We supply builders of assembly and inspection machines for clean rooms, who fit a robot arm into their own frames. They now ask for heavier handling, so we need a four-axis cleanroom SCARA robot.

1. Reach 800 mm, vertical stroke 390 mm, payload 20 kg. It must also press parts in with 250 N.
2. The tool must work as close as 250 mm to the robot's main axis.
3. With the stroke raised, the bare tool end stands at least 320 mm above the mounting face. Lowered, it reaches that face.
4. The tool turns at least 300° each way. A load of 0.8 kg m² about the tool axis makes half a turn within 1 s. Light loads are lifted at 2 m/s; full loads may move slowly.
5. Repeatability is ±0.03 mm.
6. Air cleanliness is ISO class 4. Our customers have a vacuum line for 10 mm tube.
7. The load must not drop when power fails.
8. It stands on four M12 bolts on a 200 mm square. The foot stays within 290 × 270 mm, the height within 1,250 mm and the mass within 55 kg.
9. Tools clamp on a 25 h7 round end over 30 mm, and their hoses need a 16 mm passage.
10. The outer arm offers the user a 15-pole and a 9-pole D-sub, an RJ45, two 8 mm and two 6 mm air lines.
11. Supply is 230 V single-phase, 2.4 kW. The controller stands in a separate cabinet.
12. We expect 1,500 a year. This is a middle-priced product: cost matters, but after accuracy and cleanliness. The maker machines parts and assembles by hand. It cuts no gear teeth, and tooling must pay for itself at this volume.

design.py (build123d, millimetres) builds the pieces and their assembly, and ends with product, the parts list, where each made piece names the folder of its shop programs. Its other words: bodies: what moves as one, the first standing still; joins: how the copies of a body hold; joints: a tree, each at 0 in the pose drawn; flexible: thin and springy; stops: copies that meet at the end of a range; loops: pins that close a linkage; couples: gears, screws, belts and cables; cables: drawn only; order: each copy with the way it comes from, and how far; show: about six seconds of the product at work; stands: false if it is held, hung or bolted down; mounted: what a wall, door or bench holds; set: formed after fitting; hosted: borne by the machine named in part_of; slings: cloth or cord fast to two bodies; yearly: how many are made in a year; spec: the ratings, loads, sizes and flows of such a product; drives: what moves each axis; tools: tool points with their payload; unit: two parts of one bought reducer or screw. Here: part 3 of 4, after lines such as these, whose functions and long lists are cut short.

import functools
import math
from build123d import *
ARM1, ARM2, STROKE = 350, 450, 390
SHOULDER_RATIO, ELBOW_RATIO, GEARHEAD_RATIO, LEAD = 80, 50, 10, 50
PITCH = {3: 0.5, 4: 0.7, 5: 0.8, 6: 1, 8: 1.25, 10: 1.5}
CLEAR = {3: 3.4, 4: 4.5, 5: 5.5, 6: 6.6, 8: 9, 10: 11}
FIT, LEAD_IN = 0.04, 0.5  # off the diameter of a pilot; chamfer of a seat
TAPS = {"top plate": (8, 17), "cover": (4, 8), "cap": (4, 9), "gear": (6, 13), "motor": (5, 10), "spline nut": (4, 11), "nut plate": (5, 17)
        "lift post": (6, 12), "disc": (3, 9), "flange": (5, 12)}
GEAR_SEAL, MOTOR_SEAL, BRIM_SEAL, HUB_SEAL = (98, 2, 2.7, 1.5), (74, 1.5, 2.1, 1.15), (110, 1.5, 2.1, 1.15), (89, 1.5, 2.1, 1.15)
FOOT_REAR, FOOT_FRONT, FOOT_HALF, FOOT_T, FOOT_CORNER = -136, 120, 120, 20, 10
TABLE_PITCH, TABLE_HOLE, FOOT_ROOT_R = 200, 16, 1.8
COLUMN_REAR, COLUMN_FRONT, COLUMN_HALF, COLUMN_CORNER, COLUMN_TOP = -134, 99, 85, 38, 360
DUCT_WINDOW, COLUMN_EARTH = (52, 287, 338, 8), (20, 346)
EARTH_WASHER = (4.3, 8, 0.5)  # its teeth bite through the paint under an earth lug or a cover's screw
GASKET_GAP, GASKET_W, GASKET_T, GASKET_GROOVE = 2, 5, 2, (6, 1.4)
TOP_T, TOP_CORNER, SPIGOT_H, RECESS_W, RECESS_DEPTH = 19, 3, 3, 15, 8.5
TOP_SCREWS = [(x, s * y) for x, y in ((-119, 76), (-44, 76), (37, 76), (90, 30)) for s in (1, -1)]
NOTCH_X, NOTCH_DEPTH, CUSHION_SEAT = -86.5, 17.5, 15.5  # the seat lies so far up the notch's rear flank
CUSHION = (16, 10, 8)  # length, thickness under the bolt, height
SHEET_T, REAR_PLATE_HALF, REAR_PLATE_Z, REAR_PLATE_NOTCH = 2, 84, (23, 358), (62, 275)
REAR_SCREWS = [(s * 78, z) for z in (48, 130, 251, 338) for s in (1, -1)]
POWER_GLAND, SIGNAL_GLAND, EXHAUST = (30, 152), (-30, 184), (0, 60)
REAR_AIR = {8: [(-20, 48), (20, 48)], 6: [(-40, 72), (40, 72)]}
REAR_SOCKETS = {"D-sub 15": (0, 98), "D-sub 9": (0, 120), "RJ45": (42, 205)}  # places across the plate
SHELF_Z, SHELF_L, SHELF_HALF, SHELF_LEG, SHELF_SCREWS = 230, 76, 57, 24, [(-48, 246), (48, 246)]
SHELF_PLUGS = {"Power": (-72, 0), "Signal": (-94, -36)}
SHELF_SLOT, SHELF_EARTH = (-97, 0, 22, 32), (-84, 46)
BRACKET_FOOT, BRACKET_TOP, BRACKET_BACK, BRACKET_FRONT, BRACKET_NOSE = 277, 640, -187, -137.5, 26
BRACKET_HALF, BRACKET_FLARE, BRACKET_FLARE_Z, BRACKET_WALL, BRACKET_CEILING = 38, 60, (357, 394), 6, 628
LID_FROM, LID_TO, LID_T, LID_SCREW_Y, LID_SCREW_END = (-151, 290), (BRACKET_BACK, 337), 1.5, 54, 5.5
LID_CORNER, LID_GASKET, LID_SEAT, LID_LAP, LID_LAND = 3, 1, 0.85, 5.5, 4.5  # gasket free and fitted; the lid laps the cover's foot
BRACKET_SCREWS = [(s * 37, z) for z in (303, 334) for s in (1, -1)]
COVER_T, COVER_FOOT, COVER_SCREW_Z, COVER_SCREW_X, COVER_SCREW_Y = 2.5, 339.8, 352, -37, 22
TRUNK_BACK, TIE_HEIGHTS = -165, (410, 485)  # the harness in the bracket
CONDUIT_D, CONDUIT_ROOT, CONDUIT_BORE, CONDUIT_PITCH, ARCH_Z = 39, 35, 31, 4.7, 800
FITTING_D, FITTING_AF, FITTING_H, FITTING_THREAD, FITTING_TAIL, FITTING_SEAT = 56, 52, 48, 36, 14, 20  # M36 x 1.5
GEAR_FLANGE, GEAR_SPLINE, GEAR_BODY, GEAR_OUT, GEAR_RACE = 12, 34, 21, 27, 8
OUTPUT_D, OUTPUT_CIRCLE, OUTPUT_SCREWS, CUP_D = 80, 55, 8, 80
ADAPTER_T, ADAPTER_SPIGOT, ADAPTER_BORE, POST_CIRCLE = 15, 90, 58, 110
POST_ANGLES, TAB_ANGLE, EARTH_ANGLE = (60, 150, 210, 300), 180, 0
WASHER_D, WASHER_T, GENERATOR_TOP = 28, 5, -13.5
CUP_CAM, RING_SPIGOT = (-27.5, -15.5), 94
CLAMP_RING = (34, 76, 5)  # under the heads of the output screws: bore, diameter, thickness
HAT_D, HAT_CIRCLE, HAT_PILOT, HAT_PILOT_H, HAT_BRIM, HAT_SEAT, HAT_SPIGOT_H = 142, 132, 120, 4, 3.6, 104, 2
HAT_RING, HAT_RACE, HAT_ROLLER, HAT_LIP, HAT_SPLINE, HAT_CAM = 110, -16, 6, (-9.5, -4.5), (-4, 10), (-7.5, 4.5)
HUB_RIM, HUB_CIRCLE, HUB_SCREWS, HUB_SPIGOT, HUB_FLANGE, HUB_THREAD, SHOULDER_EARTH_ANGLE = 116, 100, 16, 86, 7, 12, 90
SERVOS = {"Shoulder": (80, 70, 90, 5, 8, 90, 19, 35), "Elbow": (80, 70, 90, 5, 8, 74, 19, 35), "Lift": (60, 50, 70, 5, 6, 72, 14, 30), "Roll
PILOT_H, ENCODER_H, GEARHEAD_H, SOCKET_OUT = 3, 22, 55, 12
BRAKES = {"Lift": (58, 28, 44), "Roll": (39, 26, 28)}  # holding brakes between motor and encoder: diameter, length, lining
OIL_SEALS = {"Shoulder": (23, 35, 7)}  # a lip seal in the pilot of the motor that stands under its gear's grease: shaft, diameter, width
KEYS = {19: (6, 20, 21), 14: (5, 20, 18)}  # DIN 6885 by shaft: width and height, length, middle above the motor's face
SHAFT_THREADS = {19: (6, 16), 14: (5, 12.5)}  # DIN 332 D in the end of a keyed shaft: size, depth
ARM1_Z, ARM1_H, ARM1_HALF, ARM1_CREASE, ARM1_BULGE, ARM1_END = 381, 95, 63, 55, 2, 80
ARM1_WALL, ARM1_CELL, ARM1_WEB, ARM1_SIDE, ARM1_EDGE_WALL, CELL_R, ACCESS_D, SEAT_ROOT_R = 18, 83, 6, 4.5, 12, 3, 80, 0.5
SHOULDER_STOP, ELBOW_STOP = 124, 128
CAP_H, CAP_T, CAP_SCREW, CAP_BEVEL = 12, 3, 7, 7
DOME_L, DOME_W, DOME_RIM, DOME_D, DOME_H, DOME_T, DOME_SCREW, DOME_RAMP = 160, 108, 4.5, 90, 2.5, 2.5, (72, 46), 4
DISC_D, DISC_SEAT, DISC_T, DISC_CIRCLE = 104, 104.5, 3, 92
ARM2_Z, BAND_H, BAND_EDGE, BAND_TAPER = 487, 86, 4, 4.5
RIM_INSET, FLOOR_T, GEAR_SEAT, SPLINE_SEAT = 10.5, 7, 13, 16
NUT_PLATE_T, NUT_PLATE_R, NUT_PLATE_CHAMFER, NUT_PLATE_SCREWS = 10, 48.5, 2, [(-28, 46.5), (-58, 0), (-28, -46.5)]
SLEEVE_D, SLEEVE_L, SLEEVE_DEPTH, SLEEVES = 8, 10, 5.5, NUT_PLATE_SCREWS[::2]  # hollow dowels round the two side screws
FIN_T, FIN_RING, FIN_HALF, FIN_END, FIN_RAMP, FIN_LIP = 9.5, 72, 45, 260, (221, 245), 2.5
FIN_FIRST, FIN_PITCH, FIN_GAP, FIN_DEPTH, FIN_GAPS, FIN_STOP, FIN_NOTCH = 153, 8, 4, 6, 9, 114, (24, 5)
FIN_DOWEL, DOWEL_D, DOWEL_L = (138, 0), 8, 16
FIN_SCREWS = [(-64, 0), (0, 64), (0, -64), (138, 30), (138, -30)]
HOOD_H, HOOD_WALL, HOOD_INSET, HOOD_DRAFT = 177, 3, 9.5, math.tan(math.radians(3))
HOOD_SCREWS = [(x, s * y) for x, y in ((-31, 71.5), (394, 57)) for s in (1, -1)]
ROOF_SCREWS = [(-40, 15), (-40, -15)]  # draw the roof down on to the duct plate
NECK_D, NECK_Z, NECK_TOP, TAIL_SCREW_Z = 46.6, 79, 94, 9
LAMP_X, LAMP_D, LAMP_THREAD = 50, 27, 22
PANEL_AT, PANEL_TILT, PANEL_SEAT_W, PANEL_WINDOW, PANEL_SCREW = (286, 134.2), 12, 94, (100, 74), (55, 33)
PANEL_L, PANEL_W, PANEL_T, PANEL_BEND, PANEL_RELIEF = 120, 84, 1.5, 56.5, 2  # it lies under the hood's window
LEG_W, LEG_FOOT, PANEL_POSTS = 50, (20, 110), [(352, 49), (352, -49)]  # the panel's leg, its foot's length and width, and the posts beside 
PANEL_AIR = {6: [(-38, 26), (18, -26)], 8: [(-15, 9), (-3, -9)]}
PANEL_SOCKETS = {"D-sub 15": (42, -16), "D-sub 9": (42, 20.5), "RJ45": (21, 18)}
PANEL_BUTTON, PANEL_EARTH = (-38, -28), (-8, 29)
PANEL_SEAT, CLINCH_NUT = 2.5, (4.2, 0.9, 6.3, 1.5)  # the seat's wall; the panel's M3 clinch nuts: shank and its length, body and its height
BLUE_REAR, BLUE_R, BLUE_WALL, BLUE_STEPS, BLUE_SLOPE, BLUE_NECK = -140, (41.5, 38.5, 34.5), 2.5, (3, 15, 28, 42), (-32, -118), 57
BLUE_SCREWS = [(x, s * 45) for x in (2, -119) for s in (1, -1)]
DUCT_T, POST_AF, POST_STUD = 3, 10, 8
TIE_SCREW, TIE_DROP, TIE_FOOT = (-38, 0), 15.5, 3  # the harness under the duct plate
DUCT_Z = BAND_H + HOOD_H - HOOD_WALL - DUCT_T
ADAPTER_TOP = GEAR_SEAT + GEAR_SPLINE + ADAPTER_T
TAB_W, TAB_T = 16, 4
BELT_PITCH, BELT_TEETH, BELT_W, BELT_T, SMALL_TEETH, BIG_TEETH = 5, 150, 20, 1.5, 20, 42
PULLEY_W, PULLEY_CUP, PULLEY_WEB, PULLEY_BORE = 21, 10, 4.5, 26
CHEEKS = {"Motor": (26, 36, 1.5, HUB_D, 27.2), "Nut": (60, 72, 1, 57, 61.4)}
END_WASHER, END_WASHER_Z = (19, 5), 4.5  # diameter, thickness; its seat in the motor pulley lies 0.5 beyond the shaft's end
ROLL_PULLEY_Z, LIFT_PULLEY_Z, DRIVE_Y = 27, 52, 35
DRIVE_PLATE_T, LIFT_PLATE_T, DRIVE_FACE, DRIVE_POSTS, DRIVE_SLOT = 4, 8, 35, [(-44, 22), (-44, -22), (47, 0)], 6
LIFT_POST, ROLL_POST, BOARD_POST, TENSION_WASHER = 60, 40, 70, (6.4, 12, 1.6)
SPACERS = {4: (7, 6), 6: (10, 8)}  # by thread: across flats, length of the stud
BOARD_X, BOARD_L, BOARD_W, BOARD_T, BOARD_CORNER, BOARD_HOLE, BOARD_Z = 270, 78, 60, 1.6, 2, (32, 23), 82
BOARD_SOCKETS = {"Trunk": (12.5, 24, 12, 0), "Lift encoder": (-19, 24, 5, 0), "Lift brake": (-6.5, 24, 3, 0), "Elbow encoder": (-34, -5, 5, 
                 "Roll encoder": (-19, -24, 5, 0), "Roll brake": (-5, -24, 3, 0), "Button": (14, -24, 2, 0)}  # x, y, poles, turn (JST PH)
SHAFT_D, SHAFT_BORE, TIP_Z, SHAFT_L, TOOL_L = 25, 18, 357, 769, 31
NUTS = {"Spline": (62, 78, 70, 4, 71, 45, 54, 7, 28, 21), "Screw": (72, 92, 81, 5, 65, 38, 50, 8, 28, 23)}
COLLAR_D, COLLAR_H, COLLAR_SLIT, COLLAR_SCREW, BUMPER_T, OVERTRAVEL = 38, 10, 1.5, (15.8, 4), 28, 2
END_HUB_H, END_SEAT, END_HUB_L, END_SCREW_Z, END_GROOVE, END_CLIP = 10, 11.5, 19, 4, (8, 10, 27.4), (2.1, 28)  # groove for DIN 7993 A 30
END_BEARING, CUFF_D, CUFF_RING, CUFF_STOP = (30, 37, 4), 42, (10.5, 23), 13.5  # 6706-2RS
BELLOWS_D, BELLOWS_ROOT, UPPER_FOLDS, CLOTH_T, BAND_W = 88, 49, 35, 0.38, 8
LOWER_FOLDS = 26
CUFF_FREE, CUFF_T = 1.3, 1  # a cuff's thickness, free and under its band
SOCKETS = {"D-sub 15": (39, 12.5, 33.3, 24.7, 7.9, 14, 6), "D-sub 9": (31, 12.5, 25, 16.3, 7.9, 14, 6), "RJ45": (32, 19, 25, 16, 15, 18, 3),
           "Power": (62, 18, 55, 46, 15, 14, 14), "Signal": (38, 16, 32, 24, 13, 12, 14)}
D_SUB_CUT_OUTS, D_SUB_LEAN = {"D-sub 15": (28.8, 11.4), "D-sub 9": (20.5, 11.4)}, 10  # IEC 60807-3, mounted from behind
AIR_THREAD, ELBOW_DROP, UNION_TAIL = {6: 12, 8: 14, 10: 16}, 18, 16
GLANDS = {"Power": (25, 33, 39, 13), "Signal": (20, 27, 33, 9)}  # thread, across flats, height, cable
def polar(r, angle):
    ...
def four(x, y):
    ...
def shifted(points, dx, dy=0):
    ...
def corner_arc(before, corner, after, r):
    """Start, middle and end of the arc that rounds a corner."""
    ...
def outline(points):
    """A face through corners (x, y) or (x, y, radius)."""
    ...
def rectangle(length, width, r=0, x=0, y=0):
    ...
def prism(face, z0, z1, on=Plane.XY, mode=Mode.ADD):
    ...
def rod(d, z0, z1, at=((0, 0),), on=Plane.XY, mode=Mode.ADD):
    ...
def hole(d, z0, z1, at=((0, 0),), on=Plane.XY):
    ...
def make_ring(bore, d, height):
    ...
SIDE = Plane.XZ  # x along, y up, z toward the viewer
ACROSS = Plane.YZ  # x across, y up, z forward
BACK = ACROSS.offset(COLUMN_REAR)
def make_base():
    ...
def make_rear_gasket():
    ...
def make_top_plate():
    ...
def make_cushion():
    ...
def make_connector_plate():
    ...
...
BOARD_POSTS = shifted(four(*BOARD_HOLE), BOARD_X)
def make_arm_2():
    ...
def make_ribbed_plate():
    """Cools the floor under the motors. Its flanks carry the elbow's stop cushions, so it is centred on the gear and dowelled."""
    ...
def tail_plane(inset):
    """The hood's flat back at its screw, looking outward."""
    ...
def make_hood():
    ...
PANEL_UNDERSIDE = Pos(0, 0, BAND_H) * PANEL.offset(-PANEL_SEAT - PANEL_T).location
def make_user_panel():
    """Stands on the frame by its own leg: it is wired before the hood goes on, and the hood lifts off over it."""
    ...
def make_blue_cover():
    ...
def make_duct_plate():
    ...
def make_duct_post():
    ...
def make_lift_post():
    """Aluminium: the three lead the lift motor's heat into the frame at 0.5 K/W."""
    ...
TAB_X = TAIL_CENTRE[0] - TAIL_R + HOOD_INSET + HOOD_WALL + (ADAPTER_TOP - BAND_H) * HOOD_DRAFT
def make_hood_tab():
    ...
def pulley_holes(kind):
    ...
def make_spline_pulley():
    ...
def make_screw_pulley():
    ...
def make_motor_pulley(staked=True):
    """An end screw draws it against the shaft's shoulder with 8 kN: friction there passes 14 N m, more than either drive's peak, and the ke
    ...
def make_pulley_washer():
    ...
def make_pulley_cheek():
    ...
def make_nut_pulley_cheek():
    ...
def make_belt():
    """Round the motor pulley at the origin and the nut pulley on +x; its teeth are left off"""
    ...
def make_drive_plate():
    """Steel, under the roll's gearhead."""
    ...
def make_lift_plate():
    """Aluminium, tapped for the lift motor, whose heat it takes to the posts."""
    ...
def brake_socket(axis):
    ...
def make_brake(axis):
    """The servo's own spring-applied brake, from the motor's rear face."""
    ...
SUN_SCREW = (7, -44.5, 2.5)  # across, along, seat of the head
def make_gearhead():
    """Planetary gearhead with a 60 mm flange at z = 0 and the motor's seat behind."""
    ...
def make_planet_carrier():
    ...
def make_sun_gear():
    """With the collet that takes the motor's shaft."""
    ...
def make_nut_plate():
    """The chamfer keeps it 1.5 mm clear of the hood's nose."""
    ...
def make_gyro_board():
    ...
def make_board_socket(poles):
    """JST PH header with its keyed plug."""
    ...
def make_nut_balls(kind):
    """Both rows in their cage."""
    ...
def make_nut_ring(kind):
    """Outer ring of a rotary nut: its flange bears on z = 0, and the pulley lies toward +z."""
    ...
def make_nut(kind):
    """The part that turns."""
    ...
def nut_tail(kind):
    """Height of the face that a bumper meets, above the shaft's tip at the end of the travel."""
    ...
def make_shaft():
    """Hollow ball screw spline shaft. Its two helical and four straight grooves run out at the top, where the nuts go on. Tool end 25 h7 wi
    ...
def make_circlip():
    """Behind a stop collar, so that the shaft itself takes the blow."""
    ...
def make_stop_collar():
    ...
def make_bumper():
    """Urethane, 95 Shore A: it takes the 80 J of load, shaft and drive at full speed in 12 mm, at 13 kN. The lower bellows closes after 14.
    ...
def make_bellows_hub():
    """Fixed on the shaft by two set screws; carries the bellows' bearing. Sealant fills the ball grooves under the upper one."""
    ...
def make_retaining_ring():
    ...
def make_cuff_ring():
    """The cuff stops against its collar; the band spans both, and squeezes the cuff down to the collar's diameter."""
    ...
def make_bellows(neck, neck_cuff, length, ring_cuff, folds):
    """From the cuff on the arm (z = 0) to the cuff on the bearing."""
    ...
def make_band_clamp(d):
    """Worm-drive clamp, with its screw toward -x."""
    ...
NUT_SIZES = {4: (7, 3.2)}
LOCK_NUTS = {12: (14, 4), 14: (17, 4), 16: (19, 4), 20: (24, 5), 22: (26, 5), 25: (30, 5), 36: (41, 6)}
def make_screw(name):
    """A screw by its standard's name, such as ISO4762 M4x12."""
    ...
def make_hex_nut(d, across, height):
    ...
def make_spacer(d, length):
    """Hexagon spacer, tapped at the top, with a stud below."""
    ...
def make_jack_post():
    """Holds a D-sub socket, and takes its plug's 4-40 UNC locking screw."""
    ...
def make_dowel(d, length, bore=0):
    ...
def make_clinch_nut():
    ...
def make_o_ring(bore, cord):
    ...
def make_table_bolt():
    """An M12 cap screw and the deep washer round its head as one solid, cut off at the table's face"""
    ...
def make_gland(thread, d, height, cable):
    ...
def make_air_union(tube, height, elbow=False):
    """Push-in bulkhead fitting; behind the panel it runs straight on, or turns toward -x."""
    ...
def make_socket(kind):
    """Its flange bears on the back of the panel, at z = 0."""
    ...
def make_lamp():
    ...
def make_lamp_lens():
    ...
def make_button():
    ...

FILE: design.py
def make_harness_tie():
    """A tie round the whole trunk, on a mount that is stuck to the wall at +x."""
    wall = BRACKET_FRONT - BRACKET_WALL - TRUNK_BACK
    with BuildPart() as tie:
        prism(rectangle(25, 33, 7), -4, 4)
        prism(rectangle(wall - 12, 10, x=wall / 2 + 6), -4, 4)
        prism(rectangle(28, 28, 2), wall - 2, wall, ACROSS)
        prism(rectangle(22, 30, 5.5), -4, 4, mode=Mode.SUBTRACT)
    return tie.part


def make_trunk_tie():
    """A tie round the trunk where it leaves the conduit, on an angle that hangs from z = 0."""
    x, z = TIE_SCREW[0], -TIE_DROP
    with BuildPart() as tie:
        prism(rectangle(25, 33, 7), z - 4, z + 4)
        prism(outline([(-12, z - 4), (-12, z), (x + 11, z), (x + 11, 0), (x - 7, 0), (x - 7, -TIE_FOOT), (x + 8, -TIE_FOOT), (x + 8, z - 4)]), -6, 6, SIDE)
        prism(rectangle(22, 30, 5.5), z - 4, z + 4, mode=Mode.SUBTRACT)
        hole(CLEAR[4], -TIE_FOOT, 0, [TIE_SCREW])
    return tie.part


def make_shelf_grommet():
    """Edging for the slot that the user lines pass."""
    length, width = SHELF_SLOT[2:]
    with BuildPart() as grommet:
        prism(rectangle(length, width, 4), 0, SHEET_T)
        for z in (-1, SHEET_T):
            prism(rectangle(length + 1.2, width + 1.2, 4.6), z, z + 1)
        prism(rectangle(length - 2, width - 2, 3), -1, SHEET_T + 1, mode=Mode.SUBTRACT)
    return grommet.part


def make_cable_lug():
    with BuildPart() as lug:
        rod(9, 0, 0.8)
        prism(rectangle(8, 4, x=6), 0, 0.8)
        prism(rectangle(6, 4, x=9), 0, 4)
        hole(5.2, 0, 0.8)
    return lug.part


# ================================================================ where things stand
FLIP, HALF_TURN = Rot(180, 0, 0), Rot(0, 0, 180)
REAR = Location((COLUMN_REAR - SHEET_T, 0, 0), (0, -90, 0)) * Rot(0, 0, -90)  # outer face of the connector plate
SHELF = Pos(0, 0, SHELF_Z)
ARM = Pos(0, 0, ARM1_Z)
CAPS = [ARM * HALF_TURN * ACROSS.offset(ARM1_END).location, ARM * ACROSS.offset(ARM1 + ARM1_END).location]
ELBOW = Pos(ARM1, 0, ARM2_Z)
GEARS = {"Shoulder": Pos(0, 0, COLUMN_TOP - SPIGOT_H), "Elbow": ELBOW * Pos(0, 0, GEAR_SEAT) * FLIP}
ELBOW_BEARING = GEARS["Elbow"] * Pos(0, 0, GEAR_RACE)
PULLEYS = {"Lift": ELBOW * drive_place(1, LIFT_PULLEY_Z), "Roll": ELBOW * drive_place(-1, ROLL_PULLEY_Z)}
DRIVES = {axis: place * Pos(0, 0, DRIVE_FACE) * FLIP for axis, place in PULLEYS.items()}
ROTORS = {**{axis: place * Pos(0, 0, MOTOR_FACE) for axis, place in GEARS.items()}, "Lift": DRIVES["Lift"], "Roll": DRIVES["Roll"] * Pos(0, 0, -GEARHEAD_H)}
MOTORS = {axis: place if axis == "Elbow" else place * HALF_TURN for axis, place in ROTORS.items()}
SHOULDER_EARTH = ROTORS["Shoulder"] * Rot(0, 0, SHOULDER_EARTH_ANGLE) * Pos(POST_CIRCLE / 2, 0) * FLIP
COLUMN_LUG = REAR * Location((-COLUMN_EARTH[0], COLUMN_EARTH[1], EARTH_WASHER[2] - SHEET_T), (0, 0, -90))
BRAKE_SEATS = {axis: ROTORS[axis] * Pos(0, 0, -SERVOS[axis][5]) for axis in BRAKES}
ENCODERS = {axis: (MOTORS if axis == "Shoulder" else ROTORS)[axis] * Pos(0, 0, motor_tail(axis)) for axis in SERVOS}
SHOULDER_HUB = GEARS["Shoulder"] * Pos(0, 0, HAT_SPLINE[1])
CLAMP_RINGS = {axis: place * Pos(0, 0, GEAR_OUT + ARM1_WALL - ARM1_POCKET) for axis, place in GEARS.items()}
CUSHIONS = [*(Location((NOTCH_X, s * (COLUMN_HALF - NOTCH_DEPTH), COLUMN_TOP + TOP_T - CUSHION[2]), (0, 0, -45 * s)) * Pos(-CUSHION_SEAT, s * CUSHION[1] / 2) for s in (1, -1)),
            *(ELBOW * Pos(FIN_STOP, s * (FIN_HALF - FIN_NOTCH[1] + CUSHION[1] / 2), -(FIN_T + CUSHION[2]) / 2) for s in (1, -1))]
QUILL = ELBOW * Pos(ARM2, 0, 0)
NUT_SEATS = {"Spline": QUILL * Pos(0, 0, SPLINE_SEAT), "Screw": QUILL * Pos(0, 0, BAND_H) * FLIP}
NUT_PULLEYS = {kind: place * Pos(0, 0, NUTS[kind][9] - PULLEY_CUP) for kind, place in NUT_SEATS.items()}
HOOD = ELBOW * Pos(0, 0, BAND_H)
USER_PANEL = ELBOW * PANEL_UNDERSIDE
PANEL_LUG = USER_PANEL * Pos(*PANEL_EARTH, -EARTH_WASHER[2]) * FLIP
DUCT = ELBOW * Pos(0, 0, DUCT_Z + DUCT_T)
FITTINGS = [Pos(0, 0, BRACKET_TOP), DUCT]
BOARD = ELBOW * Pos(BOARD_X, 0, BOARD_Z)
REACH = ARM1 + ARM2
TIP = Pos(REACH, 0, TIP_Z)
HUBS = [TIP * Pos(0, 0, SHAFT_L) * FLIP, TIP * Pos(0, 0, TOOL_L)]
NUT_TAILS = [TIP * Pos(0, 0, nut_tail("Screw")), TIP * Pos(0, 0, nut_tail("Spline")) * FLIP]
CIRCLIPS = [place * Pos(0, 0, BUMPER_T + COLLAR_H) for place in NUT_TAILS]
COLLARS = [place * FLIP for place in CIRCLIPS]
NECKS = [QUILL * Pos(0, 0, BAND_H + NECK_Z), QUILL * Pos(0, 0, -BLUE_STEPS[2]) * FLIP]
BELLOWS_L = [abs(hub.position.Z - neck.position.Z) - CUFF_STOP for hub, neck in zip(HUBS, NECKS)]


def spots(place, points, z=0, turn=Rot()):
    return [place * Pos(x, y, z) * turn for x, y in points]


def socket_spots(kind, x, y, turn=0):
    return shifted([polar(side * SOCKETS[kind][2] / 2, turn) for side in (1, -1)], x, y)


def cheek_places(size, pulleys):
    return [place * Pos(0, 0, z) for place in pulleys.values() for z in (-CHEEKS[size][2], PULLEY_W)]


def radial(place, z, r):
    """Two set screws, a quarter turn apart."""
    return [place * on.location * Pos(0, z, r) for on in (SIDE, ACROSS)]


def key_place(place, shaft):
    width, _, z = KEYS[shaft]
    return place * ACROSS.location * Pos(0, z, shaft / 2 - 0.6 * width)


def board_socket(name):
    x, y, _, turn = BOARD_SOCKETS[name]
    return BOARD * Location((x, y, BOARD_T), (0, 0, turn))


# Set screws, stop bolts, and all screws in reducers and turning parts go in with threadlocker
SCREWS = {
    "Top screw": ("ISO4762 M8x25", spots(Pos(0, 0, COLUMN_TOP), TOP_SCREWS, TOP_T - RECESS_DEPTH)),
    "Rear screw": ("ISO7045 M4x8", spots(REAR, REAR_SCREWS)),
    "Shelf screw": ("ISO7045 M4x10", spots(REAR, SHELF_SCREWS, EARTH_WASHER[2])),
    "Rear socket screw": ("ISO7045 M3x6", spots(REAR, socket_spots("RJ45", -REAR_SOCKETS["RJ45"][0], REAR_SOCKETS["RJ45"][1]))),
    "Shelf socket screw": ("ISO7045 M3x6", spots(SHELF, [p for kind, at in SHELF_PLUGS.items() for p in socket_spots(kind, *at, 90)], SHEET_T)),
    "Base earth screw": ("ISO7045 M4x10", spots(SHELF, [SHELF_EARTH], SHEET_T + 0.8)),
    "Shoulder earth screw": ("ISO7380 M5x8", [SHOULDER_EARTH * Pos(0, 0, 0.8)]),
    "Column earth screw": ("ISO7045 M4x8", [COLUMN_LUG * Pos(0, 0, 0.8)]),
    "Panel earth screw": ("ISO7380 M4x8", spots(USER_PANEL, [PANEL_EARTH], PANEL_T)),
    "Bracket screw": ("ISO4762 M6x20", spots(REAR, BRACKET_SCREWS, COLUMN_REAR - SHEET_T - BRACKET_FRONT + BRACKET_WALL)),
    "Lid screw": ("ISO7045 M4x10", spots(LID.location, LID_SCREWS, LID_SEAT + LID_T + EARTH_WASHER[2])),
    "Cover back screw": ("ISO7045 M4x8", spots(REAR, COVER_LOW_SCREWS, COLUMN_REAR - SHEET_T - BRACKET_BACK + COVER_T)),
    "Cover top screw": ("ISO7045 M4x8", spots(slope_plane().location, COVER_TOP_SCREWS, COVER_T)),
    **{f"{axis} gear screw": ("ISO4762 M6x45", spots(place, FLANGES[axis][4], -GEAR_SPLINE, FLIP)) for axis, place in GEARS.items()},
    **{f"{axis} flange screw": ("ISO4762 M5x25", spots(place, FLANGE_HOLES[axis], MOTOR_FACE, FLIP)) for axis, place in GEARS.items()},
    **{f"{axis} motor screw": ("ISO4762 M5x16", spots(ROTORS[axis], motor_holes(axis), -SERVOS[axis][4], FLIP)) for axis in GEARS},
    "Lift motor screw": ("ISO4762 M5x14", spots(ROTORS["Lift"], motor_holes("Lift"), -SERVOS["Lift"][4], FLIP)),
    **{f"{axis} generator screw": ("ISO7380 M6x16", [place * Pos(0, 0, GENERATOR_TOP + WASHER_T)]) for axis, place in GEARS.items()},
    **{f"{axis} output screw": ("ISO4762 M10x35", spots(place, OUTPUT_HOLES, CLAMP_RING[2])) for axis, place in CLAMP_RINGS.items()},
    "Shoulder hub screw": ("ISO4762 M6x16", spots(SHOULDER_HUB, HUB_HOLES, HUB_FLANGE)),
    "Stop bolt": ("ISO4762 M10x16", [ARM * Pos(SHOULDER_STOP, 0) * FLIP, ARM * Pos(ARM1 - ELBOW_STOP, 0, ARM1_H)]),
    "Cap screw": ("ISO4762 M4x10", [p for cap in CAPS for p in spots(cap, CAP_SCREWS, CAP_T)]),
    "Shoulder cover screw": ("ISO7045 M4x10", spots(ARM, four(*DOME_SCREW), ARM1_H + DOME_RIM)),
    "Elbow cover screw": ("ISO10642 M3x10", spots(ARM, shifted(DISC_SCREWS, ARM1), 0, FLIP)),
    "Ribbed plate screw": ("ISO10642 M4x16", spots(ELBOW, FIN_SCREWS, -FIN_T, FLIP)),
    "Spline ring screw": ("ISO7380 M4x16", spots(NUT_SEATS["Spline"], nut_holes("Spline"), NUTS["Spline"][7])),
    "Screw ring screw": ("ISO7380 M5x16", spots(NUT_SEATS["Screw"], nut_holes("Screw"), NUTS["Screw"][7])),
    **{f"{kind} pulley screw": ("ISO7380 M6x16", spots(place, pulley_holes(kind), PULLEY_CUP + PULLEY_WEB)) for kind, place in NUT_PULLEYS.items()},
    "Nut plate screw": ("ISO4762 M5x25", spots(QUILL, NUT_PLATE_SCREWS, BAND_H + NUT_PLATE_T)),
    "Pulley end screw": ("ISO4762 M5x16", [place * Pos(0, 0, END_WASHER_Z - END_WASHER[1]) * FLIP for place in PULLEYS.values()]),
    "Gearhead screw": ("ISO4762 M5x12", spots(DRIVES["Roll"], motor_holes("Lift"), DRIVE_PLATE_T)),
    "Roll motor screw": ("ISO4762 M4x12", spots(ROTORS["Roll"], motor_holes("Roll"), -SERVOS["Roll"][4], FLIP)),
    "Collet screw": ("ISO4762 M3x8", [DRIVES["Roll"] * SIDE.location * Pos(*SUN_SCREW)]),
    "Tension screw": ("ISO4762 M6x16", spots(PULLEYS["Roll"], DRIVE_POSTS, DRIVE_FACE + TENSION_WASHER[2])),
    "Lift tension screw": ("ISO4762 M6x20", spots(PULLEYS["Lift"], DRIVE_POSTS, DRIVE_FACE + TENSION_WASHER[2])),
    "Board screw": ("ISO7045 M4x8", spots(BOARD, four(*BOARD_HOLE), BOARD_T)),
    "Tab screw": ("ISO7380 M5x12", spots(ELBOW, [polar(POST_CIRCLE / 2, TAB_ANGLE)], ADAPTER_TOP + TAB_T)),
    "Arm earth screw": ("ISO7380 M5x8", spots(ELBOW, [polar(POST_CIRCLE / 2, EARTH_ANGLE)], ADAPTER_TOP + 0.8)),
    "Duct screw": ("ISO10642 M4x10", spots(DUCT, [*POST_HOLES, TIE_SCREW])),
    "Hood screw": ("ISO7380 M4x10", spots(HOOD, HOOD_SCREWS, HOOD_WALL)),
    "Roof screw": ("ISO7380 M3x8", spots(HOOD, ROOF_SCREWS, HOOD_H)),
    "Tail screw": ("ISO7045 M4x8", [HOOD * tail_plane(HOOD_INSET).location]),
    "Panel screw": ("ISO7380 M3x8", spots(USER_PANEL, four(*PANEL_SCREW), PANEL_T + PANEL_SEAT)),
    "Panel foot screw": ("ISO7045 M4x8", spots(ELBOW, PANEL_POSTS, BOARD_Z + PANEL_T)),
    "Panel socket screw": ("ISO7045 M3x6", spots(USER_PANEL, socket_spots("RJ45", *PANEL_SOCKETS["RJ45"], 90), PANEL_T)),
    "Blue cover screw": ("ISO7045 M4x10", spots(QUILL, BLUE_SCREWS, -BLUE_STEPS[0], FLIP)),
    "Collar screw": ("ISO4762 M3x12", [place * SIDE.location * Pos(COLLAR_SCREW[0], COLLAR_H / 2, COLLAR_SCREW[1]) for place in COLLARS]),
    "Hub set screw": ("ISO4026 M4x6", [p for hub in HUBS for p in radial(hub, END_SCREW_Z, SHAFT_D / 2 + 6)]),
}
JACK_POSTS = [*spots(REAR, [p for kind in D_SUB_CUT_OUTS for p in socket_spots(kind, *REAR_SOCKETS[kind])]),
              *spots(USER_PANEL, [p for kind in D_SUB_CUT_OUTS for p in socket_spots(kind, *PANEL_SOCKETS[kind], 90)], PANEL_T, Rot(0, 0, 90))]


def screws(name):
    standard, places = SCREWS[name]
    return placed(make_screw(standard), places)


def placed(piece, places):
    return [place * piece for place in places]


def lock_nuts(thread, rear=(), panel=()):
    places = spots(REAR, [(-y, z) for y, z in rear], -SHEET_T, FLIP) + spots(USER_PANEL, panel, 0, FLIP)
    return placed(make_hex_nut(thread, *LOCK_NUTS[thread]), places)


def on_rear(*points, z=0):
    return spots(REAR, [(-y, height) for y, height in points], z)


def on_panel(*points, z=PANEL_T, turn=0):
    return spots(USER_PANEL, points, z, Rot(0, 0, turn))


if __name__ == "__main__":
    assembly = Compound(children=[
        make_base(),  # Base-1
        *placed(make_table_bolt(), spots(Pos(0, 0, FOOT_T), four(TABLE_PITCH / 2, TABLE_PITCH / 2))),  # Table bolt
        Pos(0, 0, COLUMN_TOP) * make_top_plate(),  # Top plate-1
        *screws("Top screw"),  # Top screw
        *placed(make_cushion(), CUSHIONS),  # Cushion
        BACK.offset(GASKET_GROOVE[1] - GASKET_T).location * make_rear_gasket(),  # Rear gasket-1
        BACK.offset(-SHEET_T).location * make_connector_plate(),  # Connector plate-1
        *screws("Rear screw"),  # Rear screw
        SHELF * Pos(COLUMN_REAR, 0) * make_connector_shelf(),  # Connector shelf-1
        SHELF * Pos(*SHELF_SLOT[:2]) * make_shelf_grommet(),  # Shelf grommet-1
        *screws("Shelf screw"),  # Shelf screw
        *placed(make_hex_nut(4, *NUT_SIZES[4]), spots(REAR, SHELF_SCREWS, -2 * SHEET_T, FLIP) + spots(SHELF, [SHELF_EARTH], 0, FLIP)),  # Shelf nut
        *placed(make_socket("Power"), spots(SHELF, [SHELF_PLUGS["Power"]], 0, Rot(0, 0, 90))),  # Power connector
        *placed(make_socket("Signal"), spots(SHELF, [SHELF_PLUGS["Signal"]], 0, Rot(0, 0, 90))),  # Signal connector
        *screws("Shelf socket screw"),  # Shelf socket screw
        *placed(make_cable_lug(), [*spots(SHELF, [SHELF_EARTH], SHEET_T), *spots(ELBOW, [polar(POST_CIRCLE / 2, EARTH_ANGLE)], ADAPTER_TOP), SHOULDER_EARTH, COLUMN_LUG,
                                   PANEL_LUG]),  # Earth lug
        *placed(make_ring(*EARTH_WASHER), [place * FLIP for place in (COLUMN_LUG, PANEL_LUG, *SCREWS["Shelf screw"][1], *SCREWS["Lid screw"][1])]),  # Earth washer
        *screws("Column earth screw"),  # Column earth screw
        *screws("Panel earth screw"),  # Panel earth screw
        PANEL_LUG * Pos(0, 0, 0.8) * make_hex_nut(4, *NUT_SIZES[4]),  # Panel earth nut-1
        *screws("Shoulder earth screw"),  # Shoulder earth screw
        *screws("Base earth screw"),  # Base earth screw
        *screws("Arm earth screw"),  # Arm earth screw
        *placed(make_gland(*GLANDS["Power"]), on_rear(POWER_GLAND)),  # Power gland
        *placed(make_gland(*GLANDS["Signal"]), on_rear(SIGNAL_GLAND)),  # Signal gland
        *placed(make_air_union(6, 19), on_rear(*REAR_AIR[6])),  # Air union 6
        *placed(make_air_union(8, 20.5), on_rear(*REAR_AIR[8])),  # Air union 8
        *placed(make_air_union(10, 23), on_rear(EXHAUST)),  # Exhaust port
        *placed(make_air_union(6, 13, elbow=True), on_panel(*PANEL_AIR[6])),  # Air elbow 6
        *placed(make_air_union(8, 14.5, elbow=True), on_panel(*PANEL_AIR[8])),  # Air elbow 8
        *lock_nuts(25, [POWER_GLAND]),  # Lock nut M25

        *lock_nuts(20, [SIGNAL_GLAND]),  # Lock nut M20
        *lock_nuts(16, [EXHAUST]),  # Lock nut M16
        *lock_nuts(14, REAR_AIR[8], PANEL_AIR[8]),  # Lock nut M14
        *lock_nuts(12, REAR_AIR[6], [*PANEL_AIR[6], PANEL_BUTTON]),  # Lock nut M12
        *placed(make_socket("D-sub 15"), on_rear(REAR_SOCKETS["D-sub 15"], z=-SHEET_T) + on_panel(PANEL_SOCKETS["D-sub 15"], z=0, turn=90)),  # D-sub 15
        *placed(make_socket("D-sub 9"), on_rear(REAR_SOCKETS["D-sub 9"], z=-SHEET_T) + on_panel(PANEL_SOCKETS["D-sub 9"], z=0, turn=90)),  # D-sub 9
        *placed(make_socket("RJ45"), on_rear(REAR_SOCKETS["RJ45"], z=-SHEET_T) + on_panel(PANEL_SOCKETS["RJ45"], z=0, turn=90)),  # RJ45
        *screws("Rear socket screw"),  # Rear socket screw
        *screws("Panel socket screw"),  # Panel socket screw
        *placed(make_jack_post(), JACK_POSTS),  # Jack post
        make_bracket(),  # Bracket-1
        *screws("Bracket screw"),  # Bracket screw
        *placed(make_harness_tie(), [Pos(TRUNK_BACK, 0, z) for z in TIE_HEIGHTS]),  # Harness tie
        make_bracket_cover(),  # Bracket cover-1
        *screws("Cover back screw"),  # Cover back screw
        *screws("Cover top screw"),  # Cover top screw
        LID.offset(LID_SEAT - LID_GASKET).location * make_lid_gasket(),  # Lid gasket-1
        LID.offset(LID_SEAT).location * make_bracket_lid(),  # Bracket lid-1
        *screws("Lid screw"),  # Lid screw
        *placed(make_conduit_fitting(), FITTINGS),  # Conduit fitting
        *placed(make_conduit_swivel(), FITTINGS),  # Conduit swivel
        DUCT * Pos(0, 0, -DUCT_T) * FLIP * make_hex_nut(FITTING_THREAD, *LOCK_NUTS[FITTING_THREAD]),  # Lock nut M36-1
        make_conduit(),  # Conduit-1
        # the two strain-wave joints
        ROTORS["Shoulder"] * make_shoulder_flange(),  # Shoulder flange-1
        ROTORS["Elbow"] * make_motor_flange(),  # Motor flange-1
        *placed(make_generator_washer(), [place * Pos(0, 0, GENERATOR_TOP) for place in GEARS.values()]),  # Generator washer
        *placed(make_key(19), [key_place(ROTORS[axis], 19) for axis in GEARS]),  # Generator key
        GEARS["Elbow"] * Pos(0, 0, -GEAR_SPLINE - GEAR_SEAL[3] / 2) * make_o_ring(*GEAR_SEAL[:2]),  # Gear O-ring-1
        GEARS["Shoulder"] * Pos(0, 0, -GEAR_SPLINE - BRIM_SEAL[3] / 2) * make_o_ring(*BRIM_SEAL[:2]),  # Brim O-ring-1
        SHOULDER_HUB * Pos(0, 0, -HUB_SEAL[3] / 2) * make_o_ring(*HUB_SEAL[:2]),  # Spline O-ring-1
        *placed(make_o_ring(*MOTOR_SEAL[:2]), [ROTORS[axis] * Pos(0, 0, MOTOR_SEAL[3] / 2) for axis in GEARS]),  # Motor O-ring
        GEARS["Shoulder"] * make_hat_housing(),  # Shoulder bearing ring-1
        GEARS["Shoulder"] * make_hat_inner_ring(),  # Shoulder output flange-1
        GEARS["Shoulder"] * Pos(0, 0, HAT_LIP[0]) * make_ring(HAT_RING - 0.1, HAT_PILOT, HAT_LIP[1] - HAT_LIP[0]),  # Shoulder lip seal-1
        GEARS["Shoulder"] * make_hat_flexspline(),  # Shoulder flexspline-1
        GEARS["Shoulder"] * make_hat_spline(),  # Shoulder circular spline-1
        GEARS["Shoulder"] * make_wave_generator(*HAT_CAM),  # Shoulder wave generator-1
        SHOULDER_HUB * make_shoulder_hub(),  # Shoulder hub-1
        *screws("Shoulder hub screw"),  # Shoulder hub screw
        GEARS["Elbow"] * make_gear_housing(),  # Elbow bearing ring-1
        GEARS["Elbow"] * make_output_flange(),  # Elbow output flange-1
        GEARS["Elbow"] * Pos(0, 0, 15) * make_ring(OUTPUT_D - FIT, 94, GEAR_BODY - 15),  # Elbow lip seal-1
        GEARS["Elbow"] * Pos(0, 0, GEAR_SEAL[3] / 2 - GEAR_FLANGE) * make_o_ring(*GEAR_SEAL[:2]),  # Elbow joint seal-1
        GEARS["Elbow"] * make_flexspline(),  # Elbow flexspline-1
        GEARS["Elbow"] * make_circular_spline(),  # Elbow circular spline-1
        GEARS["Elbow"] * make_wave_generator(*CUP_CAM),  # Elbow wave generator-1
        *placed(make_clamp_ring(), CLAMP_RINGS.values()),  # Clamp ring
        *screws("Shoulder gear screw"),  # Shoulder gear screw
        *screws("Shoulder flange screw"),  # Shoulder flange screw
        *screws("Shoulder motor screw"),  # Shoulder motor screw
        *screws("Shoulder generator screw"),  # Shoulder generator screw
        *screws("Shoulder output screw"),  # Shoulder output screw
        *screws("Elbow gear screw"),  # Elbow gear screw
        *screws("Elbow flange screw"),  # Elbow flange screw
        *screws("Elbow motor screw"),  # Elbow motor screw
        *screws("Elbow generator screw"),  # Elbow generator screw
        *screws("Elbow output screw"),  # Elbow output screw
        # the four servo motors
        MOTORS["Shoulder"] * make_motor("Shoulder"),  # Shoulder motor-1
        MOTORS["Shoulder"] * Pos(0, 0, PILOT_H) * FLIP * make_ring(*OIL_SEALS["Shoulder"]),  # Shoulder oil seal-1
        MOTORS["Shoulder"] * make_stator("Shoulder"),  # Shoulder stator-1
        ROTORS["Shoulder"] * make_rotor("Shoulder"),  # Shoulder rotor-1
        ENCODERS["Shoulder"] * make_encoder("Shoulder"),  # Shoulder encoder-1
        MOTORS["Elbow"] * make_motor("Elbow"),  # Elbow motor-1
        MOTORS["Elbow"] * make_stator("Elbow"),  # Elbow stator-1
        ROTORS["Elbow"] * make_rotor("Elbow"),  # Elbow rotor-1
        ENCODERS["Elbow"] * make_encoder("Elbow"),  # Elbow encoder-1
        MOTORS["Lift"] * make_motor("Lift"),  # Lift motor-1
        MOTORS["Lift"] * make_stator("Lift"),  # Lift stator-1
        ROTORS["Lift"] * make_rotor("Lift"),  # Lift rotor-1
        ENCODERS["Lift"] * make_encoder("Lift"),  # Lift encoder-1
        BRAKE_SEATS["Lift"] * make_brake("Lift"),  # Lift brake-1
        MOTORS["Roll"] * make_motor("Roll"),  # Roll motor-1
        MOTORS["Roll"] * make_stator("Roll"),  # Roll stator-1
        ROTORS["Roll"] * make_rotor("Roll"),  # Roll rotor-1
        ENCODERS["Roll"] * make_encoder("Roll"),  # Roll encoder-1
        BRAKE_SEATS["Roll"] * make_brake("Roll"),  # Roll brake-1
        # arm 1
        ARM * make_arm_1(),  # Arm 1-1
        *screws("Stop bolt"),  # Stop bolt
        *placed(make_end_cap(), CAPS),  # End cap
        *screws("Cap screw"),  # Cap screw
        ARM * Pos(0, 0, ARM1_H) * make_shoulder_cover(),  # Shoulder cover-1
        *screws("Shoulder cover screw"),  # Shoulder cover screw
        ARM * Pos(ARM1, 0, DISC_T) * FLIP * make_elbow_cover(),  # Elbow cover-1
        *screws("Elbow cover screw"),  # Elbow cover screw
        # arm 2
        ELBOW * make_arm_2(),  # Arm 2-1
        ELBOW * make_ribbed_plate(),  # Ribbed plate-1
        ELBOW * Pos(*FIN_DOWEL, FLOOR_T - DOWEL_L) * make_dowel(DOWEL_D, DOWEL_L),  # Ribbed plate dowel-1
        *screws("Ribbed plate screw"),  # Ribbed plate screw
        HOOD * make_hood(),  # Hood-1
        *screws("Hood screw"),  # Hood screw
        *screws("Roof screw"),  # Roof screw
        *screws("Tail screw"),  # Tail screw
        ELBOW * Pos(TAB_X, 0, ADAPTER_TOP) * make_hood_tab(),  # Hood tab-1
        *screws("Tab screw"),  # Tab screw
        USER_PANEL * make_user_panel(),  # User panel-1
        *screws("Panel screw"),  # Panel screw
        *placed(make_clinch_nut(), spots(USER_PANEL, four(*PANEL_SCREW), 0, FLIP)),  # Panel nut
        *placed(make_spacer(4, BOARD_POST), spots(ELBOW, PANEL_POSTS, BOARD_PAD)),  # Panel post
        *screws("Panel foot screw"),  # Panel foot screw
        *placed(make_button(), on_panel(PANEL_BUTTON)),  # Brake release button
        QUILL * make_blue_cover(),  # Blue cover-1
        *screws("Blue cover screw"),  # Blue cover screw
        *placed(make_duct_post(), spots(ELBOW, POST_HOLES, ADAPTER_TOP)),  # Duct post
        DUCT * Pos(0, 0, -DUCT_T) * make_duct_plate(),  # Duct plate-1
        *screws("Duct screw"),  # Duct screw
        DUCT * Pos(0, 0, -DUCT_T) * make_trunk_tie(),  # Trunk tie-1
        DUCT * Pos(*TIE_SCREW, -DUCT_T - TIE_FOOT) * FLIP * make_hex_nut(4, *NUT_SIZES[4]),  # Tie nut-1
        DUCT * Pos(LAMP_X, 0) * make_lamp(),  # Lamp-1
        DUCT * Pos(LAMP_X, 0, 13) * make_lamp_lens(),  # Lamp lens-1
        DUCT * Pos(LAMP_X, 0, -DUCT_T) * FLIP * make_hex_nut(LAMP_THREAD, *LOCK_NUTS[LAMP_THREAD]),  # Lock nut M22-1
        BOARD * make_gyro_board(),  # Gyro board-1
        *placed(make_spacer(4, BOARD_POST), spots(ELBOW, BOARD_POSTS, BOARD_PAD)),  # Board post
        *screws("Board screw"),  # Board screw
        board_socket("Trunk") * make_board_socket(12),  # Trunk socket-1
        *placed(make_board_socket(5), [board_socket(f"{axis} encoder") for axis in ("Elbow", "Lift", "Roll")]),  # Encoder socket
        *placed(make_board_socket(3), [board_socket(f"{axis} brake") for axis in BRAKES]),  # Brake socket
        *placed(make_board_socket(2), [board_socket(name) for name in ("Lamp", "Button")]),  # Two-pole socket
        # lift and roll drives
        PULLEYS["Lift"] * Pos(0, 0, DRIVE_FACE - LIFT_PLATE_T) * make_lift_plate(),  # Lift plate-1
        PULLEYS["Roll"] * Pos(0, 0, DRIVE_FACE - DRIVE_PLATE_T) * make_drive_plate(),  # Drive plate-1
        *placed(make_lift_post(), spots(ELBOW, drive_posts(1), LIFT_PAD)),  # Lift post
        *placed(make_spacer(6, ROLL_POST), spots(ELBOW, drive_posts(-1), ROLL_PAD)),  # Roll post
        *placed(make_ring(*TENSION_WASHER), [p for place in PULLEYS.values() for p in spots(place, DRIVE_POSTS, DRIVE_FACE)]),  # Tension washer
        *screws("Tension screw"),  # Tension screw
        *screws("Lift tension screw"),  # Lift tension screw
        *placed(make_motor_pulley(), PULLEYS.values()),  # Motor pulley
        *placed(make_pulley_cheek(), cheek_places("Motor", PULLEYS)),  # Pulley cheek
        *placed(make_key(14), [key_place(place, 14) for place in DRIVES.values()]),  # Pulley key
        *placed(make_pulley_washer(), [place * Pos(0, 0, END_WASHER_Z) * FLIP for place in PULLEYS.values()]),  # Pulley washer
        *screws("Pulley end screw"),  # Pulley end screw
        *placed(make_belt(), [place * Pos(0, 0, (PULLEY_W - BELT_W) / 2) for place in PULLEYS.values()]),  # Belt
        *screws("Lift motor screw"),  # Lift motor screw
        DRIVES["Roll"] * make_gearhead(),  # Gearhead-1
        DRIVES["Roll"] * make_planet_carrier(),  # Planet carrier-1
        DRIVES["Roll"] * make_sun_gear(),  # Sun gear-1
        *screws("Collet screw"),  # Collet screw
        *screws("Gearhead screw"),  # Gearhead screw
        *screws("Roll motor screw"),  # Roll motor screw
        # shaft, nuts and bellows
        NUT_SEATS["Spline"] * make_nut_ring("Spline"),  # Spline nut ring-1
        NUT_SEATS["Spline"] * make_nut("Spline"),  # Spline nut-1
        NUT_SEATS["Spline"] * make_nut_balls("Spline"),  # Spline nut bearing-1
        NUT_PULLEYS["Spline"] * make_spline_pulley(),  # Spline pulley-1
        *screws("Spline ring screw"),  # Spline ring screw
        *screws("Spline pulley screw"),  # Spline pulley screw
        NUT_SEATS["Screw"] * make_nut_ring("Screw"),  # Screw nut ring-1
        NUT_SEATS["Screw"] * make_nut("Screw"),  # Screw nut-1
        NUT_SEATS["Screw"] * make_nut_balls("Screw"),  # Screw nut bearing-1
        NUT_PULLEYS["Screw"] * make_screw_pulley(),  # Screw pulley-1
        *placed(make_nut_pulley_cheek(), cheek_places("Nut", NUT_PULLEYS)),  # Nut pulley cheek
        *screws("Screw ring screw"),  # Screw ring screw
        *screws("Screw pulley screw"),  # Screw pulley screw
        QUILL * Pos(0, 0, BAND_H) * make_nut_plate(),  # Nut plate-1
        *placed(make_dowel(SLEEVE_D, SLEEVE_L, CLEAR[5]), spots(QUILL, SLEEVES, BAND_H - SLEEVE_L / 2)),  # Nut plate dowel
        *screws("Nut plate screw"),  # Nut plate screw
        TIP * make_shaft(),  # Shaft-1
        *placed(make_bumper(), NUT_TAILS),  # Bumper
        *placed(make_stop_collar(), COLLARS),  # Stop collar
        *screws("Collar screw"),  # Collar screw
        *placed(make_circlip(), CIRCLIPS),  # Collar circlip
        *placed(make_bellows_hub(), HUBS),  # Bellows hub
        *screws("Hub set screw"),  # Hub set screw
        *placed(make_o_ring(SHAFT_D, 1.5), [hub * Pos(0, 0, sum(END_GROOVE[:2]) / 2) for hub in HUBS]),  # Hub O-ring
        *placed(make_ring(END_BEARING[0], 33.4, END_BEARING[2]), [hub * Pos(0, 0, END_SEAT) for hub in HUBS]),  # Cuff bearing inner
        *placed(make_ring(33.5, *END_BEARING[1:]), [hub * Pos(0, 0, END_SEAT) for hub in HUBS]),  # Cuff bearing outer
        *placed(make_retaining_ring(), [hub * Pos(0, 0, END_SEAT + END_BEARING[2]) for hub in HUBS]),  # Retaining ring
        *placed(make_cuff_ring(), HUBS),  # Cuff ring
        NECKS[0] * make_bellows(NECK_D, 10, BELLOWS_L[0], 12, UPPER_FOLDS),  # Upper bellows-1
        NECKS[1] * make_bellows(BLUE_NECK, BLUE_STEPS[3] - BLUE_STEPS[2], BELLOWS_L[1], 6.5, LOWER_FOLDS),  # Lower bellows-1
        NECKS[0] * Pos(0, 0, 5) * make_band_clamp(NECK_D + 2 * CUFF_T),  # Hood clamp-1
        NECKS[1] * Pos(0, 0, 7) * make_band_clamp(BLUE_NECK + 2 * CUFF_T),  # Blue cover clamp-1
        *placed(make_band_clamp(CUFF_D + 2 * CUFF_T), [hub * Pos(0, 0, CUFF_STOP + 1.5) for hub in HUBS]),  # Cuff clamp
    ])


# ================================================================ harness
ROW, TRUNK_X, TRUNK_BEND = 7.4, -92, 33
TRUNK = [(TRUNK_X, 0), (TRUNK_X, 290), (TRUNK_BACK, 332), (TRUNK_BACK, 530), (0, 597), (0, ARCH_Z + ARM1 / 2), (ARM1, ARCH_Z + ARM1 / 2), (ARM1, 0)]
LOOP_Z, LOOP_W, LOOP_TOP, BOW_X = 170, 40, 288, -35  # service loops in the base: the connector plate comes out 150 mm with every lead in place


def point(place, *at):
    return (place * Pos(*at)).position


def in_base(*points):
    return [("base", Vector(p), 0) for p in points]


def in_arm(*points):
    """Corners in arm 2's own coordinates, or points that are placed already."""
    return [("arm 2", p if isinstance(p, Vector) else point(ELBOW, *p), 0) for p in points]


def trunk(row, y, height, first=1):
    """One lane through bracket and conduit; it turns forward under the hood at that height."""
    corners = []
    for k in range(first, len(TRUNK) - 1):
        before, here, after = (Vector(x, 0, z) for x, z in TRUNK[k - 1:k + 2])
        a, b = (here - before).normalized(), (after - here).normalized()
        right, arch = Vector(a.Z + b.Z, 0, -a.X - b.X) / (1 + a.dot(b)), here.Z > ARCH_Z
        corners.append(("conduit" if arch else "base", here + right * (row * ROW) + Vector(0, y, 0),
                        (ARM1 / 2 if arch else TRUNK_BEND) - math.copysign(1, a.cross(b).Y) * row * ROW))
    return corners + in_arm((-row * ROW, y, height))


def cable(d, corners, finish="black rubber"):
    """Straight between its corners, which are rounded to a little over three diameters."""
    def station(body, at, way):
        return [body, [round(v, 2) for v in at], [round(v, 4) for v in way.normalized()]]

    through = [station(*corners[0][:2], corners[1][1] - corners[0][1])]
    for (_, before, _), (body, here, r), (_, after, _) in zip(corners, corners[1:], corners[2:]):
        start, middle, end = corner_arc(before, here, after, r or 3.2 * d)
        through += [station(body, start, here - before), *[station(body, middle, end - start)] * ((end - start).length > 0.9 * (r or 3.2 * d)),
                    station(body, end, after - here)]
    through.append(station(*corners[-1][:2], corners[-1][1] - corners[-2][1]))
    return {"d": d, "finish": finish, "through": [through[0], *(b for a, b in zip(through, through[1:]) if math.dist(a[1], b[1]) > 0.1)]}


def over(at, height):
    return Vector(at.X, at.Y, ARM2_Z + height)


def to_motor(axis, height):
    end = point(MOTORS[axis], *power_socket(axis) - Vector(0, 0, 7))
    return in_arm(over(end, height), end)


def from_encoder(axis, out=16):
    return in_arm(*(point(ENCODERS[axis], *encoder_socket(axis) + Vector(SOCKET_OUT / 2 + more, 0, 0)) for more in (0, out)))


def to_board(name, height):
    end = point(board_socket(name), 0, 0, 8)
    return in_arm(over(end, height), end)


def to_panel(kind):
    return in_arm(*(point(USER_PANEL, *PANEL_SOCKETS[kind], -SOCKETS[kind][5] - more) for more in (26, 0)))


def from_rear(kind, y, *bow):
    """Into the base, through a bow of (y, z) corners, and up through the shelf's grommet, in which it slides."""
    x, (across, z) = TRUNK_X - ROW, REAR_SOCKETS[kind]
    return in_base((COLUMN_REAR + SOCKETS[kind][5], across, z), (x, across, z), *((x, *corner) for corner in bow), (x, y, bow[-1][1]))


def service_loop(plug, height, down, up=None, low=LOOP_Z):
    """From a plug on the shelf, up to that height, down beside the shelf and across to where it rises again."""
    return in_base((*plug, PLUG_TOP), (*plug, height), (*down, height), (*down, low), (*(up or (down[0] + LOOP_W, down[1])), low))


def motor_lead(d, y, height, end, plug, out, down, x, finish="#d96a1c rubber"):
    back = in_base((down[0] + LOOP_W, down[1], LOOP_TOP), (x, down[1], LOOP_TOP), (x, y, LOOP_TOP))
    return cable(d, service_loop(plug, out, down) + back + trunk(1, y, height, 2) + end, finish)


def air_line(tube, k, lane, *way):
    (y, z), (x, across), turn = REAR_AIR[tube][k], PANEL_AIR[tube][1 - k], 6.5 * tube
    rise = in_base((COLUMN_REAR - SHEET_T + UNION_TAIL, y, z), (BOW_X, y, z), (BOW_X, y, z + turn), (TRUNK_X, lane, z + turn))
    end = in_arm(*(point(USER_PANEL, x - AIR_THREAD[tube] / 2 - more, across, PANEL_T - ELBOW_DROP) for more in (12, 0)))
    return cable(tube, rise + trunk(0, lane, 209) + in_arm(*way) + end, "#2f7fd0 plastic" if k else "white plastic")


def from_brake(axis):
    return in_arm(*(point(BRAKE_SEATS[axis], *brake_socket(axis) + Vector(more, 0, 0)) for more in (0, 13)))


def gland_lead(kind, at):
    (y, z), (x, across) = at, SHELF_PLUGS[kind]
    across = max(min(y, across + 16), across - 16)
    return cable(GLANDS[kind][3], in_base((COLUMN_REAR - SHEET_T - GLANDS[kind][2], y, z), (x, y, z), (x, across, SHELF_Z - SOCKETS[kind][5])))


PLUG_X, PLUG_TOP, SIGNAL_X = SHELF_PLUGS["Power"][0], SHELF_Z + SOCKETS["Power"][6], SHELF_PLUGS["Signal"][0]
SHOULDER_POWER = point(MOTORS["Shoulder"], *power_socket("Shoulder") - Vector(0, 0, 7))
SHOULDER_SIGNAL = point(ENCODERS["Shoulder"], *encoder_socket("Shoulder") - Vector(0, 0, 5))
SHOULDER_BOND, COLUMN_BOND, EARTH_WIRE = point(SHOULDER_EARTH, 9, 0, 4), point(COLUMN_LUG, 12, 0, 2), "#6fa52a rubber"


# ================================================================ the product
def each(name, count=0, first=1):
    return [f"{name}-{k}" for k in range(first, first + (count or len(SCREWS[name][1])))]


def single(*names):
    return [f"{name}-1" for name in names]


def made(material, finish, *names):
    return {name: {"folder": name.lower().replace(" ", "_"), "material": material, "finish": finish} for name in names}


def bought(what, material, finish, grams=None, threads=()):
    return {"bought": what, "material": material, "finish": finish, **({"grams": grams} if grams else {}), **({"threads": list(threads)} if threads else {})}


def threads(d, z0, z1, at=((0, 0),), male=False, pitch=None):
    return [{"male": male, "d": d, "pitch": pitch or PITCH[d], "from": [x, y, z0], "to": [x, y, z1]} for x, y in at]


def end_thread(shaft, end):
    size, depth = SHAFT_THREADS[shaft]
    return threads(size, end, end - depth)


def flange_threads(axis, start):
    return threads(TAPS["flange"][0], start, FLANGE_THREAD_END, FLANGE_HOLES[axis])


def servo(axis, rating, grams):
    what = f"AC servo motor 200 V {rating} with batteryless absolute encoder" + " and 24 V holding brake" * (axis in BRAKES) + " and oil seal" * (axis in OIL_SEALS)
    shaft, reach = SERVOS[axis][6:]
    brake = {f"{axis} brake": bought(what, "steel", "blackened steel", grams[4])} if axis in BRAKES else {}
    seal = {f"{axis} oil seal": bought(what, "rubber FKM", "black rubber", 7)} if axis in OIL_SEALS else {}
    return {f"{axis} motor": bought(what, "aluminium", "black paint", grams[0]), f"{axis} stator": bought(what, "steel", "copper", grams[1]),
            f"{axis} rotor": bought(what, "steel", "steel", grams[2], end_thread(shaft, reach) if shaft in SHAFT_THREADS else ()),
            f"{axis} encoder": bought(what, "plastic", "dark grey plastic", grams[3]), **brake, **seal}

def strain_wave(axis, what, grams, holes):
    parts = {"bearing ring": ("steel", "blackened steel"), "lip seal": ("rubber NBR", "black rubber"), "output flange": ("steel", "steel"), "flexspline": ("steel", "steel"),
             "circular spline": ("ductile iron", "steel"), "wave generator": ("steel", "steel")}
    return {f"{axis} {part}": bought(what, *look, weight, holes.get(part, ())) for (part, look), weight in zip(parts.items(), grams)}


def spacer(d, length):
    return bought(f"hexagon spacer M{d} x {length}, male and female", "steel", "zinc steel",
                  threads=threads(d, length, length - 12) + threads(d, 0, -SPACERS[d][1], male=True))


def socket(kind, what):
    return bought(what, "PBT-GF30", "dark grey plastic" if kind in SHELF_PLUGS else "steel", threads=threads(3, 0, -4, socket_spots(kind, 0, 0)))


def union(tube, what):
    return bought(what, "brass", "blackened steel", threads=threads(AIR_THREAD[tube], 0, -10, male=True, pitch=1))


def put(names, way=(0, 0, 1), travel=40):
    return {"put": [names] if isinstance(names, str) else names, "from": [round(v, 5) for v in way], "travel": travel}


def axis_of(place, sign=1):
    return tuple(Plane(place).z_dir * sign)


def drive_in(name, count=0, first=1):
    """Screws go in along their own axes; those that are parallel in one step."""
    standard, places = SCREWS[name]
    ways = {}
    for copy in each(name, count, first):
        ways.setdefault(tuple(round(v, 5) for v in axis_of(places[int(copy.rpartition("-")[2]) - 1])), []).append(copy)
    return [put(copies, way, int(standard.rpartition("x")[2]) + 4) for way, copies in ways.items()]


def servo_parts(axis, moving=True):
    return single(f"{axis} motor", f"{axis} stator", f"{axis} encoder", *[f"{axis} brake"] * (axis in BRAKES), *[f"{axis} oil seal"] * (axis in OIL_SEALS),
                  *[f"{axis} rotor"] * moving)


def gear_unit(axis):
    """The reducer comes built up and centred; only its wave generator is loose."""
    return single(*(f"{axis} {part}" for part in ("circular spline", "bearing ring", "lip seal", "output flange", "flexspline")))


def gear_drive(axis, k, flange, seal):
    """Motor, flange and wave generator, built up from the motor."""
    out = axis_of(GEARS[axis])
    return {"group": f"{axis} drive", "steps": [
        put(servo_parts(axis)), put(f"Generator key-{k}", (1, 0, 0), 15), put(f"Motor O-ring-{k}", out, 60), put(flange, out, 60), *drive_in(f"{axis} motor screw"),
        put(f"{axis} wave generator-1", out, 50), put(f"Generator washer-{k}", out), *drive_in(f"{axis} generator screw"), put(seal, out, 60)]}


def motor_pulley(k):
    return [{"group": f"pulley {k}", "steps": [put(f"Motor pulley-{k}"), put(f"Pulley cheek-{2 * k - 1}", DOWN), put(f"Pulley cheek-{2 * k}")]},
            put(f"Pulley key-{k}", tuple(Plane(list(DRIVES.values())[k - 1]).x_dir), 12), put(f"@pulley {k}", DOWN, 80), put(f"Pulley washer-{k}", DOWN, 15),
            *drive_in("Pulley end screw", 1, k)]


def nut_pulley(kind, k):
    way = axis_of(NUT_PULLEYS[kind])
    return {"group": f"{kind} pulley", "steps": [put(f"{kind} pulley-1"), put(f"Nut pulley cheek-{2 * k - 1}", [-v for v in way]), put(f"Nut pulley cheek-{2 * k}", way)]}


def belt_drive(axis, nut, k):
    """The belt is hung over both pulleys before they go into the arm together."""
    belt = {"put": [f"Belt-{k}"], "in_place": "wound"}
    return {"group": f"{axis} belt drive", "steps": [put(f"@{axis} drive"), put(nut), belt]}


def bellows_end(k):
    inward, outward = axis_of(HUBS[k - 1]), axis_of(HUBS[k - 1], -1)
    return [{"group": f"cuff {k}", "steps": [put(f"Cuff ring-{k}"), put([f"Cuff bearing inner-{k}", f"Cuff bearing outer-{k}"], inward), put(f"Bellows hub-{k}", outward),
                                             put(f"Retaining ring-{k}", inward), put(f"Hub O-ring-{k}", outward)]},
            put(f"@cuff {k}", outward, 60), *drive_in("Hub set screw", 2, 2 * k - 1), put(f"Cuff clamp-{k}", outward, 60)]


def hinge(name, on, moves, place, limit=None):
    return {"name": name, "type": "hinge", "on": on, "moves": moves, "at": list(place.position), "axis": [0, 0, 1], **({"range": [-limit, limit]} if limit else {})}


def move(seconds, shoulder, elbow, lift, roll):
    """The bellows keep their cuffs from turning with the shaft."""
    return {"move": {"shoulder": shoulder, "elbow": elbow, "lift": lift, "roll": roll, "upper cuff": -roll, "lower cuff": -roll}, "seconds": seconds}


UP, DOWN, BEHIND, AHEAD = (0, 0, 1), (0, 0, -1), (-1, 0, 0), (1, 0, 0)
PANEL_UP, PANEL_DOWN = axis_of(USER_PANEL), axis_of(USER_PANEL, -1)
BALL_SCREW = "ball screw spline 25 x 50, hollow, with rotary screw nut and rotary spline nut"
GEARHEAD = f"planetary gearbox, 60 mm, {GEARHEAD_RATIO}:1"
# With 20 kg at full reach, weight, thrust and sway at once tilt the shoulder's bearing with 285 + 160 + 90 = 535 N m, and the elbow's with 127 + 90 + 70 = 287 N m.
HAT_UNIT = f"strain wave reducer unit, hat type, size 32, {SHOULDER_RATIO}:1, with crossed-roller bearing for 580 N m"
CUP_UNIT = f"strain wave reducer unit, cup type, size 32, {ELBOW_RATIO}:1, with crossed-roller bearing for 313 N m"
SWIVEL, CUFF_BEARING, LAMP = "swivel conduit fitting M36 x 1.5", "sealed thin ball bearing 6706-2RS", "panel lamp 22 mm, LED 24 V 0.5 W"
WHITE_PAINT, WHITE_PLASTIC = "#dcdde0 paint", "#e9ebef plastic"
BOARD_PLUGS = ["Trunk socket-1", *each("Encoder socket", 3), *each("Brake socket", 2), *each("Two-pole socket", 2)]

product = {
    "name": "Cleanroom SCARA robot, 800 mm, 20 kg",
    "yearly": 1500,
    "pieces": {
        **made("aluminium A356", WHITE_PAINT, "Base", "Bracket", "Arm 2"),
        **made("aluminium 6063-T6", "#a2a3a5 paint", "Arm 1"),
        **made("aluminium 6061-T6", "aluminium", "Top plate", "Shoulder flange", "Motor flange", "Nut plate", "Lift plate", "Lift post", "Bellows hub", "Cuff ring"),
        **made("aluminium 6061-T6", "#3a3b3d paint", "Ribbed plate"),
        **{name: {**piece, "set": True} for name, piece in made("aluminium 6061-T6", "aluminium", "Motor pulley", "Spline pulley", "Screw pulley").items()},
        **made("aluminium 5052-H32", "aluminium", "Elbow cover", "Pulley cheek"),
        **made("steel DC01", WHITE_PAINT, "Connector plate", "Bracket lid", "User panel"),
        **made("steel DC01", "zinc steel", "Connector shelf", "Nut pulley cheek"),
        **made("mild steel S235", "zinc steel", "Duct plate", "Drive plate", "Generator washer", "Hood tab"),
        **made("steel C45", "blackened steel", "Shoulder hub", "Clamp ring", "Pulley washer"),
        **made("free-cutting steel 11SMnPb30", "blackened steel", "Stop collar"),
        **made("free-cutting steel 11SMnPb30", "zinc steel", "Duct post"),
        **made("PC-ABS V0", WHITE_PLASTIC, "Hood"),
        **made("ABS", WHITE_PLASTIC, "End cap", "Shoulder cover", "Bracket cover"),
        **made("ABS", "#1c2a8f plastic", "Blue cover"),
        **made("rubber NBR", "black rubber", "Cushion", "Lid gasket"),
        **made("TPU", "#b0741c rubber", "Bumper"),
        **made("foam", "black rubber", "Rear gasket"),
        **made("FR4", "green plastic", "Gyro board"),
